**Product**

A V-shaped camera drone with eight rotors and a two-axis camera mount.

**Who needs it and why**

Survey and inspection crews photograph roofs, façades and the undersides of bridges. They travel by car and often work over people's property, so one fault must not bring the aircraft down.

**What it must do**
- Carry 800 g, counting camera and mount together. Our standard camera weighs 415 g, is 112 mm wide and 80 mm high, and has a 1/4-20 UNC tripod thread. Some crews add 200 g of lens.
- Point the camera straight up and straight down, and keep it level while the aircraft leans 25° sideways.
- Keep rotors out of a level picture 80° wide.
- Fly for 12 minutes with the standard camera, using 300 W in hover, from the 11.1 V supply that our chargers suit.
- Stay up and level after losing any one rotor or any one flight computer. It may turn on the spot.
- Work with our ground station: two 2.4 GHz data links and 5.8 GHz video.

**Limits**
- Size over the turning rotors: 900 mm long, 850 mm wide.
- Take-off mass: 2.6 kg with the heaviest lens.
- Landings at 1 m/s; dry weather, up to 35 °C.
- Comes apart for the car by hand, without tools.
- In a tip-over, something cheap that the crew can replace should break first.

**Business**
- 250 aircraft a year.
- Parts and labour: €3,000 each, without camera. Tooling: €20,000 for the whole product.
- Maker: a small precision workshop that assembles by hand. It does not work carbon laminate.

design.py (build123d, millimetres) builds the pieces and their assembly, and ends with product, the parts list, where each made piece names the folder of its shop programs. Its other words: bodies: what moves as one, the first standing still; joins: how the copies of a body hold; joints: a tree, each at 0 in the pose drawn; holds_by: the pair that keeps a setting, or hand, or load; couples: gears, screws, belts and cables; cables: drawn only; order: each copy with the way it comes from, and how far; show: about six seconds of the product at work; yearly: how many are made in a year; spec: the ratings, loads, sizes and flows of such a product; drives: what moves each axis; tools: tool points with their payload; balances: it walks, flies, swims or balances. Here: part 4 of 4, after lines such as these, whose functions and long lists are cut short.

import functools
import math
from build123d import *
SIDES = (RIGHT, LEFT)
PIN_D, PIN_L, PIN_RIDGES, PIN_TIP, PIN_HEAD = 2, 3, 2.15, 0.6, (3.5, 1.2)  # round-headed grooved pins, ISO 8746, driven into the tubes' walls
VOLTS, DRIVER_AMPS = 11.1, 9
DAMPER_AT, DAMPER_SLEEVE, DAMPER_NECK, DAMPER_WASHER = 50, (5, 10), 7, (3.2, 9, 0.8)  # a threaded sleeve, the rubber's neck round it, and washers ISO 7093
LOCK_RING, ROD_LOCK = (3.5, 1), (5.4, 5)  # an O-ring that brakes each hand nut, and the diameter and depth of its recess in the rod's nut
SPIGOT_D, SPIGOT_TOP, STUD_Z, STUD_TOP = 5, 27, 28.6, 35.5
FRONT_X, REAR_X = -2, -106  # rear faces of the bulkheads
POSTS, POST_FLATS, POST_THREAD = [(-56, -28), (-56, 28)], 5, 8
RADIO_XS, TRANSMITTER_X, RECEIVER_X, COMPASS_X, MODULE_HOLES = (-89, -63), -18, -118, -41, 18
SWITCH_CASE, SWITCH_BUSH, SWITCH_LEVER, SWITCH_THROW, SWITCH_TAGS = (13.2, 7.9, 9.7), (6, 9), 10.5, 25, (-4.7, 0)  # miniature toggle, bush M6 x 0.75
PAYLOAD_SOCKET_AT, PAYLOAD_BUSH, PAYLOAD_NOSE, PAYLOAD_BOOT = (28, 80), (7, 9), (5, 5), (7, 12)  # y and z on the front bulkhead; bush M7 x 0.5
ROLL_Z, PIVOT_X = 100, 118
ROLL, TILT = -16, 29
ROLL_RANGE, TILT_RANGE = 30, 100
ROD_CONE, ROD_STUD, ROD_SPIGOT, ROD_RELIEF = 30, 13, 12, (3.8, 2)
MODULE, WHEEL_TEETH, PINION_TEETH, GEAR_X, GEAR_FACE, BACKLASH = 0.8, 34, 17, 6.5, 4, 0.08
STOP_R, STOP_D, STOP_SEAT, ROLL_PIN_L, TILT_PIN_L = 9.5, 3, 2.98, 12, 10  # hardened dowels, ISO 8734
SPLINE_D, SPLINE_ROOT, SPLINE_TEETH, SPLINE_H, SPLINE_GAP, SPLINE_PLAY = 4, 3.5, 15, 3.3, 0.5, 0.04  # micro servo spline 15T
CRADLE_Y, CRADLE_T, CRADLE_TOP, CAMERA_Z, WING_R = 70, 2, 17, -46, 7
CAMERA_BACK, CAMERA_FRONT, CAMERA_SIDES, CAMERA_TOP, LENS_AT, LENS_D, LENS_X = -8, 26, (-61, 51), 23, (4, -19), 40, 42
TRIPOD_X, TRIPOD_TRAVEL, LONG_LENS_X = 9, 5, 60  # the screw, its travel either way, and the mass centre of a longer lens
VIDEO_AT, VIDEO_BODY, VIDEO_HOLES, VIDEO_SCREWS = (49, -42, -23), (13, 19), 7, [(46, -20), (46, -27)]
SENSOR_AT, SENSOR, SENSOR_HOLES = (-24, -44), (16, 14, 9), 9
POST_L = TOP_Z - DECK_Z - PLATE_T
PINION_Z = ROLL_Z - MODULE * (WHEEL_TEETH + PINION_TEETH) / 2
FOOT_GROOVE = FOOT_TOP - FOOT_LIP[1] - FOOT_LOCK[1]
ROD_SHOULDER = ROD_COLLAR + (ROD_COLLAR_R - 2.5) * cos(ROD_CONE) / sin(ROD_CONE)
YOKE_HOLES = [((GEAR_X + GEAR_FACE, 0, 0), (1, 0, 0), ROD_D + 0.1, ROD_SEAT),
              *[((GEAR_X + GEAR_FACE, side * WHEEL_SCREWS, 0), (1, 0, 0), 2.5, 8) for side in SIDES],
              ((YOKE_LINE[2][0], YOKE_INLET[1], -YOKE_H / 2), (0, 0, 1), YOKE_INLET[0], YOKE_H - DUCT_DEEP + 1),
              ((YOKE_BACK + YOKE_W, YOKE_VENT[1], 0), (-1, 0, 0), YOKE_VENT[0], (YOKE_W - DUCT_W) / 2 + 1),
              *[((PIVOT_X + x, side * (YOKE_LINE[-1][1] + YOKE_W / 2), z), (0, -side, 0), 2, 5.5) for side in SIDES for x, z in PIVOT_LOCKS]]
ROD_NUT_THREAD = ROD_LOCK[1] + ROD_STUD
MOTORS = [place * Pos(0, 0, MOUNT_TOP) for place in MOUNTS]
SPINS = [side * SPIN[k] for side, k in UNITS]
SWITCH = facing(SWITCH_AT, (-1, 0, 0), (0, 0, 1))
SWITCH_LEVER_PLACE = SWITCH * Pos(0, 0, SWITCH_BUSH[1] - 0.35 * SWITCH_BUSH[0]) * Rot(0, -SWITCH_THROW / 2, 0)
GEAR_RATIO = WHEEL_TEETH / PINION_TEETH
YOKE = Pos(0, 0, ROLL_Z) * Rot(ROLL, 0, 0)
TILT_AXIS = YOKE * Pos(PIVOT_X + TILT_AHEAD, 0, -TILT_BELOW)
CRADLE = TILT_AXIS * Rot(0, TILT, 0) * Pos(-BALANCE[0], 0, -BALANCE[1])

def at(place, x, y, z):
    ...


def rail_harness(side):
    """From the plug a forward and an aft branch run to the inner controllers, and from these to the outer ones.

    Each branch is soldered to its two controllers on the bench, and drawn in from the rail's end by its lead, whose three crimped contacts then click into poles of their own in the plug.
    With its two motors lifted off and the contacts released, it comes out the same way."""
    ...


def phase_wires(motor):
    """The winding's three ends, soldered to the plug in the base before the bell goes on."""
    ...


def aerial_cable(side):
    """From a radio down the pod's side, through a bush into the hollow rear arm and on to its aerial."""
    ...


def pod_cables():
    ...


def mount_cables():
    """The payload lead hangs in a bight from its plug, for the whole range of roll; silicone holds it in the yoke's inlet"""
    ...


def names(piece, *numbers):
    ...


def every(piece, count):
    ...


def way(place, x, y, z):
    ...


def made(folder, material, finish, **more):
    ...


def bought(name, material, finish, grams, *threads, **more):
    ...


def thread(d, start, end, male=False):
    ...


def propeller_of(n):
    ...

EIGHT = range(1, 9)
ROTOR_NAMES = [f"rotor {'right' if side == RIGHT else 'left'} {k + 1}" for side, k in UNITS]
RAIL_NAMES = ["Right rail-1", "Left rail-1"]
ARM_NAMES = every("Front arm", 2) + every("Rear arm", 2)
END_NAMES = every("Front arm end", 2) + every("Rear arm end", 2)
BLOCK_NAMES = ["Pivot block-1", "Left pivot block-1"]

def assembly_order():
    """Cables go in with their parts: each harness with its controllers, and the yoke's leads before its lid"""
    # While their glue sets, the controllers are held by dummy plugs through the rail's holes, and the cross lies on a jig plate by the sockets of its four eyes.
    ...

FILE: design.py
def joins():
    """Glue is epoxy where nothing else is said. The mount's bearings have slip fits inside, and are shut in by shoulders and the rod's nut."""
    found = []
    for n in EIGHT:
        rail = RAIL_NAMES[n > 4]
        found += [[f"Motor mount-{n}", rail, "glue"], [f"Motor shaft-{n}", f"Motor bell-{n}", "press"], [f"Shaft clip-{n}", f"Motor shaft-{n}", "snap"]]
        found += [[f"Mount pin-{n}", rail, "press"], [f"Motor socket-{n}", f"Motor controller-{n}", "solder"]]
        # A dab of silicone, which shears when the branch is drawn out at the rail's end
        found += [[f"Controller sleeve-{n}", rail, "glue"], [f"Motor controller-{n}", f"Controller sleeve-{n}", "glue"]]
        # The pad sticks by its own tack; thermally conductive silicone is run in behind the spreader through the plug's hole, and shears likewise
        found += [[f"Thermal pad-{n}", f"Motor controller-{n}", "glue"], [f"Heat spreader-{n}", f"Thermal pad-{n}", "glue"], [f"Heat spreader-{n}", rail, "glue"]]
        # Retaining compound for 180 C
        found += [[f"Magnet ring-{n}", f"Motor bell-{n}", "glue"]]
        found += [[copy, f"Motor base-{n}", "glue"] for copy in (f"Stator-{n}", f"Motor plug-{n}", f"Motor bearing outer ring-{2 * n - 1}")]
    for n in range(4):
        found += [[ARM_NAMES[n], "Cross hub-1", "glue"], [END_NAMES[n], ARM_NAMES[n], "glue"], [f"Rail clamp-{n + 1}", RAIL_NAMES[n % 2], "glue"], [f"End plug-{n + 1}", RAIL_NAMES[n // 2], "press"]]
        found += [[f"Arm end pin-{n + 1}", ARM_NAMES[n], "press"], [f"Clamp pin-{n + 1}", RAIL_NAMES[n % 2], "press"]]
    for n, bulkhead in ((1, "Front bulkhead-1"), (2, "Rear bulkhead-1")):
        found += [[f"Harness guard-{n}", RAIL_NAMES[n - 1], "glue"], [f"Marker sleeve-{n}", RAIL_NAMES[n - 1], "glue"], [f"Data aerial-{n}", f"Rear arm end-{n}", "glue"],
                  [f"Hood ledge-{n}", "Deck-1", "glue"], [bulkhead, "Deck-1", "glue"], [bulkhead, "Chassis plate-1", "glue"], [f"Roll bearing outer ring-{n}", bulkhead, "glue"],
                  [f"Rail socket-{n}", "Power board-1", "solder"], [f"Tilt bearing outer ring-{n}", BLOCK_NAMES[n - 1], "glue"], [f"Tilt stop pin-{n}", f"Trunnion-{n}", "press"],
                  [BLOCK_NAMES[n - 1], "Yoke-1", "glue"], [f"Cable bush-{n}", "Cross hub-1", "press"]]
        found += [[f"Side web-{n}", plate, "glue"] for plate in ("Chassis plate-1", "Deck-1", "Front bulkhead-1", "Rear bulkhead-1")]
        found += [[f"Rail plug-{n}", f"Rail socket-{n}", "press"]]  # pushed in, and held by its own latch
    found += [["Payload plug-1", "Payload socket-1", "press"], ["Camera plug-1", "Camera-1", "press"]]  # likewise
    found += [["Battery strap-1", "Battery-1", "tie"], ["Battery strap-1", "Rear bulkhead-1", "tie"]]  # drawn tight and closed by its hooks
    found += [["Yoke lid-1", "Yoke-1", "glue"]]  # closes the yoke's section against twist; a new lead is drawn in by the old one
    found += [["Battery pad-1", "Deck-1", "glue"]]  # by its own adhesive
    return found + [["Aerial holder-1", "Rear arm-1", "glue"], ["Video aerial-1", "Aerial holder-1", "glue"], ["Aerial window-1", "Hood-1", "glue"], ["Battery socket-1", "Power board-1", "solder"],
                    ["Battery plug-1", "Battery socket-1", "press"], ["Roll rod-1", "Yoke-1", "glue"], ["Rod end-1", "Roll rod-1", "glue"], ["Roll stop pin-1", "Roll wheel-1", "press"]]


LAMINATE, TUBE = "phenolic laminate", "aluminium 6061-T6"
NYLON, ALLOY = "PA12", "aluminium 7075-T6"
WEAVE, MATT, ANODISED = "#1b1b1d plastic", "#202022 plastic", "#141416 anodised"
MOTOR = "frameless brushless outrunner motor 2207, 1000 KV, 11.1 V, 100 W"
SERVO = "digital micro servo 23.5 x 8 x 17, metal gears, magnetic sensor, 240 deg, 6 V, 0.38 N m"
TOGGLE = "toggle switch M6, on-off, SPST, 3 A"
SMALL_BEARING, FLANGED_BEARING = "ball bearing 693 ZZ, 3 x 8 x 4", "flanged ball bearing MF128 ZZ, 8 x 12 x 3.5"
MODULE_THREADS = [thread(2, (0, side * MODULE_HOLES / 2, 0), (0, side * MODULE_HOLES / 2, 3.2)) for side in SIDES]
TORQUE_PER_AMP = 9.55 / 1000  # N m, at 1000 rpm a volt

product = {
    "name": "AscTec camera octocopter",
    "yearly": 250,
    "balances": True,
    "pieces": {
        **{name: made(name.lower().replace(" ", "_"), TUBE, ANODISED) for name in ("Right rail", "Left rail", "Rear arm")},
        "Front arm": made("front_arm", ALLOY, ANODISED),
        **{name: made(name.lower().replace(" ", "_"), LAMINATE, WEAVE) for name in (
            "Chassis plate", "Side web", "Front bulkhead", "Rear bulkhead", "Deck", "Top deck", "Yoke lid", "Right cheek", "Left cheek", "Camera plate", "Cradle top")},
        **{name: made(name.lower().replace(" ", "_"), NYLON, MATT) for name in (
            "Cross hub", "Front arm end", "Rear arm end", "Aerial holder", "Rail clamp", "Motor mount", "Harness guard", "Hood ledge", "Aerial window", "Pivot block",
            "Left pivot block", "Right pivot cover", "Left pivot cover", "Cradle bar", "Corner block", "Video bracket", "Switch bracket")},
        **{name: made(name.lower().replace(" ", "_"), "FR4", "#14532d plastic") for name in ("Motor controller", "Power board", "Flight controller", "Payload board")},
        "Hood": made("hood", NYLON, "#f4f2ec paint", flexible=True),
        "Yoke": made("yoke", LAMINATE, WEAVE, threads=[thread(d, mouth, Vector(mouth) + Vector(into) * depth) for mouth, into, d, depth in YOKE_HOLES if d < 3]),
        "Controller sleeve": made("controller_sleeve", "PC", "black plastic"),
        "Foot nut": made("foot_nut", "acetal (POM)", "black plastic", threads=[thread(4, (0, 0, 0), (0, 0, FOOT_GROOVE))]),
        "Motor base": made("motor_base", ALLOY, ANODISED),
        "Motor bell": made("motor_bell", ALLOY, ANODISED, threads=[thread(4, (0, 0, STUD_Z), (0, 0, STUD_TOP), True)]),
        "Motor shaft": made("motor_shaft", "stainless steel 420", "stainless steel"),
        "Clockwise propeller": made("clockwise_propeller", "PA6-GF30", "#2e2e30 plastic"),
        "Anticlockwise propeller": made("anticlockwise_propeller", "PA6-GF30", "#2e2e30 plastic"),
        "Roll rod": made("roll_rod", TUBE, "aluminium"),
        "Rod end": made("rod_end", ALLOY, "aluminium", threads=[thread(5, (0, 0, ROD_SHOULDER + ROD_RELIEF[1]), (0, 0, ROD_SHOULDER + ROD_STUD), True)]),
        "Rod nut": made("rod_nut", "acetal (POM)", "black plastic", threads=[thread(5, (0, 0, ROD_LOCK[1]), (0, 0, ROD_NUT_THREAD))]),
        "Roll wheel": made("roll_wheel", ALLOY, ANODISED),
        "Roll pinion": made("roll_pinion", "brass C360", "brass"),
        "Trunnion": made("trunnion", ALLOY, ANODISED),
        "Heat spreader": made("heat_spreader", "aluminium 6061-T6", "aluminium"),
        "Thermal pad": bought("soft thermal pad 14 x 9.6 x 2.5, putty type, 3 W/mK, insulating", "silicone", "grey rubber", 1),
        "Stator": bought(MOTOR, "electrical steel", "blackened steel", 9),
        "Stator winding": bought(MOTOR, "copper", "copper", 6),
        "Magnet ring": bought(MOTOR, "steel", "blackened steel", 12),
        "Motor bearing outer ring": bought(SMALL_BEARING, "bearing steel", "steel", 0.6),
        "Motor bearing inner ring": bought(SMALL_BEARING, "bearing steel", "steel", 0.2),
        **{f"{axis} bearing {part} ring": bought(FLANGED_BEARING, "bearing steel", "steel", grams) for axis in ("Roll", "Tilt") for part, grams in (("outer", 0.8), ("inner", 0.4))},
        **{f"{axis} servo case": bought(SERVO, "aluminium", "black plastic", 8.5) for axis in ("Roll", "Tilt")},
        **{f"{axis} servo output": bought(SERVO, "steel", "steel", 0.7, thread(2, (0, 0, SPLINE_H), (0, 0, -2))) for axis in ("Roll", "Tilt")},
        "Wave washer": bought("wave spring washer for bearing 693, 7.8 x 6.4 x 0.1, free height 0.45, 4 N at 0.2", "spring steel", "bright steel", 0.012, flexible=True),
        "Shaft shim": bought("shim ring 3 x 6 x 0.5, steel, DIN 988", "steel strip, cold rolled", "steel", 0.083),
        "Shaft clip": {"bought": "DIN6799 2.3"},
        "Grub screw": {"bought": "ISO4026 M2x3"},
        "Propeller washer": {"bought": "ISO7089 M4"},
        "Propeller nut": {"bought": "ISO10511 M4"},

        **{name: bought(f"hardened dowel pin {STOP_D} m6 x {length}, steel, ISO 8734", "hardened steel, 60 HRC", "ground steel", round(0.055 * length, 2))
           for name, length in (("Roll stop pin", ROLL_PIN_L), ("Tilt stop pin", TILT_PIN_L))},
        **{name: bought(f"grooved pin {PIN_D} x {PIN_L}, round head, steel, ISO 8746", "mild steel", "zinc steel", 0.13) for name in ("Mount pin", "Clamp pin", "Arm end pin")},
        **{name: {"bought": "ORING 3.5x1"} for name in ("Foot nut O-ring", "Rod nut O-ring")},
        # Machine screws are set with threadlocker, or with locking varnish where they touch plastic.
        **{name: {"bought": size} for size, kinds in {
            "ISO7380 M2.5x6": ("Motor screw",), "ISO7380 M3x20": ("Hub screw",), "ISO7380 M3x5": ("Damper screw",), "ISO7045 M2x4": ("Module screw",),
            "ISO7045 M2x5": ("Servo screw", "Pinion screw", "Sensor screw"), "ISO7045 M2x6": ("Block screw", "Spline screw", "Trunnion screw", "Video screw"),
            "ISO7380 M2.5x10": ("Wheel screw",), "ISO4032 M2": ("Board nut",),
            "TAPPING 2.2x6.5": ("Hood screw", "Cover screw", "Boss screw", "Cheek screw", "Plate screw", "Top screw", "Bracket screw")}.items() for name in kinds},
        # The screws whose heads face the battery, and those of the compass, are of nylon.
        **{name: bought(f"nylon {head} head screw M{d:g} x {length}", "PA6", "black plastic", 0.1, thread(d, (0, 0, 0), (0, 0, -length), True))
           for name, head, d, length in (("Post screw", "button", 2.5, 6), ("Board screw", "pan", 2, 8), ("Stack screw", "pan", 2, 20), ("Compass screw", "pan", 2, 4))},
        "Servo nut": bought("square nut DIN 562 M2", "steel", "zinc steel", 0.12, thread(2, (0, 0, 0), (0, 0, 1.2))),
        "Shear bolt": bought("nylon hexagon bolt M4 x 20", "PA6", "black plastic", 0.4, thread(4, (0, 0, 0), (0, 0, -20), True)),
        "Camera screw": bought("camera screw 1/4-20 UNC x 9", "stainless steel", "stainless steel", 4.5, thread(6.35, (0, 0, 0), (0, 0, -9), True)),
        "Deck post": bought(f"hexagon standoff M2.5 x {POST_L:g}, female-female, {POST_FLATS} across flats, aluminium", "aluminium", ANODISED, 1.8,
                            thread(2.5, (0, 0, 0), (0, 0, POST_THREAD)), thread(2.5, (0, 0, POST_L), (0, 0, POST_L - POST_THREAD))),
        "Low spacer": bought("round spacer M2 x 3, bore 2.2, outside 4, nylon", "PA6", "white plastic", 0.03),
        "High spacer": bought("round spacer M2 x 5, bore 2.2, outside 4, nylon", "PA6", "white plastic", 0.05),
        "End plug": bought("soft end plug for tube dia. 16 x 1", "TPE", "black plastic", 0.8),
        "Cable bush": bought("rubber cable bush for a 4 mm hole, bore 2", "rubber CR", "black rubber", 0.1),
        "Marker sleeve": bought("adhesive-lined heat-shrink sleeve 19/9.5, 50 long", "polyolefin", "white plastic", 0.8),
        # Each damper is captive: a sleeve, screwed to the hub, holds the chassis plate between two rubbers and two washers, so that rubber is only ever pressed.
        "Damper": bought("rubber isolator bushing 10 x 5.7, neck 7 x 2.5, bore 5, 45 Shore A", "rubber NR", "black rubber", 0.45),
        "Damper ring": bought("rubber isolator ring 9 x 2.9, bore 5, 45 Shore A", "rubber NR", "black rubber", 0.15),
        "Damper sleeve": bought("round spacer M3 x 10, threaded, outside 5, brass", "brass", "brass", 1.1, thread(3, (0, 0, 0), (0, 0, DAMPER_SLEEVE[1]))),
        "Damper washer": bought("large or penny washer ISO7093 M3, 9 x 0.8, zinc steel", "mild steel", "zinc steel", 0.35),
        "Data aerial": bought("stick aerial 2.4 GHz, 2 dBi, with coaxial lead", "TPE", "black plastic", 6),
        "Video aerial": bought("stick aerial 5.8 GHz, 3 dBi, with coaxial lead", "TPE", "black plastic", 6),
        "Data radio": bought("radio module 2.4 GHz, 5 V, 0.5 W", "FR4", "steel", 6, *MODULE_THREADS),
        "Video transmitter": bought("video transmitter module 5.8 GHz, 25 mW, 5 V, 0.6 W", "FR4", "steel", 8, *MODULE_THREADS),
        "Satellite receiver": bought("GNSS receiver module with patch aerial, 5 V, 0.2 W", "FR4", "#b9a58a plastic", 11, *MODULE_THREADS),
        "Compass": bought("three-axis compass module, 5 V, 0.02 W", "FR4", "black plastic", 2, *MODULE_THREADS),
        "Stop switch": bought(TOGGLE, "PA6", "black plastic", 3.5, thread(SWITCH_BUSH[0], (0, 0, 0), (0, 0, SWITCH_BUSH[1]), True)),
        "Stop switch lever": bought(TOGGLE, "brass", "chrome", 0.7),
        "Stop switch nut": bought("panel nut M6 x 0.75", "brass", "chrome", 0.5, thread(SWITCH_BUSH[0], (0, 0, 0), (0, 0, 2))),
        "Battery": bought("lithium polymer battery pack 3S, 11.1 V, 6250 mAh, 20 C, with protection board and thermistor", "lithium polymer", "#26262a plastic", 415),
        "Battery pad": bought("self-adhesive foam pad 48 x 24 x 9, soft, with a slippery skin", "foam", "black rubber", 0.5),
        "Battery strap": bought("hook-and-loop strap 12 x 250", "fabric", "black fabric", 2, flexible=True),
        "Battery socket": bought("XT60 board socket, 60 A", "PA6", "#d9b318 plastic", 4),
        "Battery plug": bought("XT60 plug, 60 A", "PA6", "#d9b318 plastic", 4),
        "Rail socket": bought("board socket, 4 power poles 20 A and 2 signal poles", "PA6", "black plastic", 4),
        "Rail plug": bought("latching plug with boot, 4 power poles 20 A and 2 signal poles", "PA6", "black plastic", 9),
        "Motor socket": bought("round board socket, keyed, 3 poles 12 A", "PPS-GF40", "black plastic", 0.5),
        "Motor plug": bought("round plug insert, keyed, 3 poles 12 A", "PPS-GF40", "black plastic", 0.8),
        "Payload socket": bought("round panel socket M7 x 0.5, keyed, 5 poles 3 A", "brass", "chrome", 2.5, thread(PAYLOAD_BUSH[0], (0, 0, 0), (0, 0, -PAYLOAD_BUSH[1]), True)),
        "Payload socket nut": bought("panel nut M7 x 0.5", "brass", "chrome", 0.5, thread(PAYLOAD_BUSH[0], (0, 0, 0), (0, 0, 2))),
        "Payload plug": bought("angled push-pull plug, keyed, 5 poles 3 A", "PA6", "black plastic", 3),
        "Camera plug": bought("angled remote and video plug, moulded on its cable of 7 cores", "PVC", "black plastic", 2),
        "Camera": bought("mirrorless still camera with pancake lens", "magnesium", "#1c1c1e paint", 415, thread(6.35, (TRIPOD_X, LENS_AT[0], CAMERA_Z), (TRIPOD_X, LENS_AT[0], CAMERA_Z + 6))),
        "Video camera": bought("miniature video camera with M12 lens, 5 V, 0.5 W", "aluminium", "black plastic", 14,
                               *[thread(2, (side * VIDEO_HOLES, side * VIDEO_HOLES, 0), (side * VIDEO_HOLES, side * VIDEO_HOLES, 4)) for side in SIDES]),
        "Attitude sensor": bought("inertial sensor module in a case, 5 V, 0.05 W", "ABS", "black plastic", 3,
                                  *[thread(2, (side * SENSOR_HOLES / 2, 0, 0), (side * SENSOR_HOLES / 2, 0, -4.5)) for side in SIDES]),
    },
    "bodies": {
        "frame": ["Cross hub-1"],
        **{name: [f"{piece}-{n}" for piece in ("Motor shaft", "Shaft shim", "Shaft clip", "Motor bell", "Grub screw", "Magnet ring", "Propeller washer", "Propeller nut")]
           + names("Motor bearing inner ring", 2 * n - 1, 2 * n) + [propeller_of(n)] for n, name in zip(EIGHT, ROTOR_NAMES)},
        "stop lever": ["Stop switch lever-1"],
        "pinion": ["Roll servo output-1", "Roll pinion-1", "Pinion screw-1"],
        "yoke": [copy for piece, count in {"Yoke": 1, "Yoke lid": 1, "Roll rod": 1, "Rod end": 1, "Rod nut": 1, "Roll wheel": 1, "Wheel screw": 2, "Roll stop pin": 1, "Roll bearing inner ring": 2,
                                           "Rod nut O-ring": 1, "Pivot block": 1, "Left pivot block": 1, "Block screw": 4, "Right pivot cover": 1, "Left pivot cover": 1, "Cover screw": 8,
                                           "Tilt bearing outer ring": 2, "Tilt servo case": 1, "Payload board": 1, "Boss screw": 4}.items() for copy in every(piece, count)],
        "cradle": [copy for piece, count in {"Trunnion": 2, "Trunnion screw": 6, "Tilt stop pin": 2, "Spline screw": 1, "Tilt servo output": 1, "Tilt bearing inner ring": 2, "Right cheek": 1,
                                             "Left cheek": 1, "Cradle bar": 2, "Corner block": 2, "Cheek screw": 8, "Camera plate": 1, "Plate screw": 4, "Cradle top": 1, "Top screw": 2,
                                             "Attitude sensor": 1, "Sensor screw": 2, "Video bracket": 1, "Video camera": 1, "Video screw": 2, "Camera": 1, "Camera screw": 1, "Camera plug": 1}.items()
                   for copy in every(piece, count)],
    },
    "joins": joins(),
    # The ranges of roll and tilt are the servos'; the stop pins meet the ends of their slots between 1 and 3 degrees further on.
    "joints": [
        *[{"name": name, "type": "hinge", "on": "frame", "moves": name, "at": list(place.position), "axis": [0, 0, spin]} for name, place, spin in zip(ROTOR_NAMES, MOTORS, SPINS)],
        {"name": "roll", "type": "hinge", "on": "frame", "moves": "yoke", "at": [FRONT_X, 0, ROLL_Z], "axis": [1, 0, 0], "range": [-ROLL_RANGE - ROLL, ROLL_RANGE - ROLL]},
        {"name": "roll pinion", "type": "hinge", "on": "frame", "moves": "pinion", "at": [GEAR_X, 0, PINION_Z], "axis": [1, 0, 0]},
        {"name": "tilt", "type": "hinge", "on": "yoke", "moves": "cradle", "at": list(TILT_AXIS.position), "axis": way(YOKE, 0, 1, 0), "range": [-TILT_RANGE - TILT, TILT_RANGE - TILT]},
        {"name": "stop", "type": "hinge", "on": "frame", "moves": "stop lever", "at": list(SWITCH_LEVER_PLACE.position), "axis": way(SWITCH, 0, 1, 0), "range": [0, SWITCH_THROW],
         "holds_by": ["Stop switch lever-1", "Stop switch-1"]},
    ],
    "couples": [{"follows": "roll pinion", "drive": "roll", "ratio": -GEAR_RATIO, "between": ["Roll pinion-1", "Roll wheel-1"]}],
    "drives": [
        *[{"joint": name, "by": [f"Stator-{n}", f"Magnet ring-{n}"], "rated": round(6 * TORQUE_PER_AMP, 3), "peak": round(DRIVER_AMPS * TORQUE_PER_AMP, 3), "speed": 54000}
          for n, name in zip(EIGHT, ROTOR_NAMES)],
        {"joint": "roll", "by": ["Roll servo case-1", "Roll servo output-1"], "rated": 0.36, "peak": 0.7, "speed": 200},
        {"joint": "tilt", "by": ["Tilt servo case-1", "Tilt servo output-1"], "rated": 0.19, "peak": 0.38, "speed": 400},
    ],
    # The payload of 800 g is the whole mount with its camera; what is drawn leaves 200 g for another lens.
    "tools": [{"on": "Camera-1", "at": list(at(CRADLE, LONG_LENS_X, *LENS_AT)), "payload_kg": 0.2}],
    # Supply rails
    #   11.1 V, 27 A in hover and 62 A for seconds at full throttle: battery > XT60 plug > power board > two stop transistors and a plug for each rail
    #     > a fore and an aft pair of 1.5 mm2, each on two poles of its own > eight controllers, good for 9 A, each behind its own 15 A fuse, so that a fault costs one rotor
    #   11.1 V, 0.15 A, three times: a 0.5 A fuse on the power board > a flight controller, whose own step-down converter makes 5 V for it and the modules on its ports
    #   6 V, 3 A: 3 A fuse and step-down converter on the power board > roll servo, and by the payload plug > payload board > tilt servo
    #   5 V, 2 A, on which nothing depends that flies the aircraft: 2 A fuse and step-down converter on the power board > its processor, buzzer and the video transmitter,
    #     and by a 0.5 A fuse and the payload plug > payload board, sensor and video camera
    #   a lead fits only the power board's ports of its own supply: 2 poles for the stop switch, 3 for the roll servo, 4 for the transmitter, 5 for a flight controller, 6 for the payload
    # Drives and sensors
    #   each motor: plugged into its controller, which senses the rotor by back-EMF and reads its orders from the rail's bus wire through a diode, so that a dead one can't load it
    #   each flight controller: a lead from the power board with its supply, both rail buses and a link to the other two; any one of them can drive the buses alone
    #     all three wires run at 5 V: each flight controller has a level shifter and, behind a diode, a pull-up for each, and lets go of them when it loses its supply
    #     the first has a radio, the second a radio and the compass, the third the satellite receiver; they share these over the link
    #   roll servo: its lead from the power board; tilt servo: its lead from the payload board through the yoke; both have their sensors inside
    #   camera, attitude sensor and video camera: the loop from the payload board; the leads of the last two branch off at its plug
    # its seven cores are 5 V, ground, the sensor's two, the shutter, and the video of each camera
    # Stop: the switch at the hood's tail turns the stop transistors off, which cuts all eight controllers from the battery; a broken lead leaves them on, as flight needs.
    #   Running rotors are stopped from the ground station, and pulling the battery plug cuts everything.
    "cables": [*[cable for side in SIDES for cable in (*rail_harness(side), aerial_cable(side))], *[wire for motor in MOTORS for wire in phase_wires(motor)], *pod_cables(), *mount_cables()],
    "order": assembly_order(),
    "show": [{"move": {**{name: 1440 * (k + 1) for name in ROTOR_NAMES}, "roll": roll - ROLL, "tilt": tilt - TILT}, "seconds": 1.5, "steady": True}
             for k, (roll, tilt) in enumerate(((0, 90), (25, 0), (-22, -60), (ROLL, TILT)))],
    "spec": {"size": [820, 770, None], "grams": 2100, "volts": VOLTS, "watts": 300, "run_hours": 0.2},
}
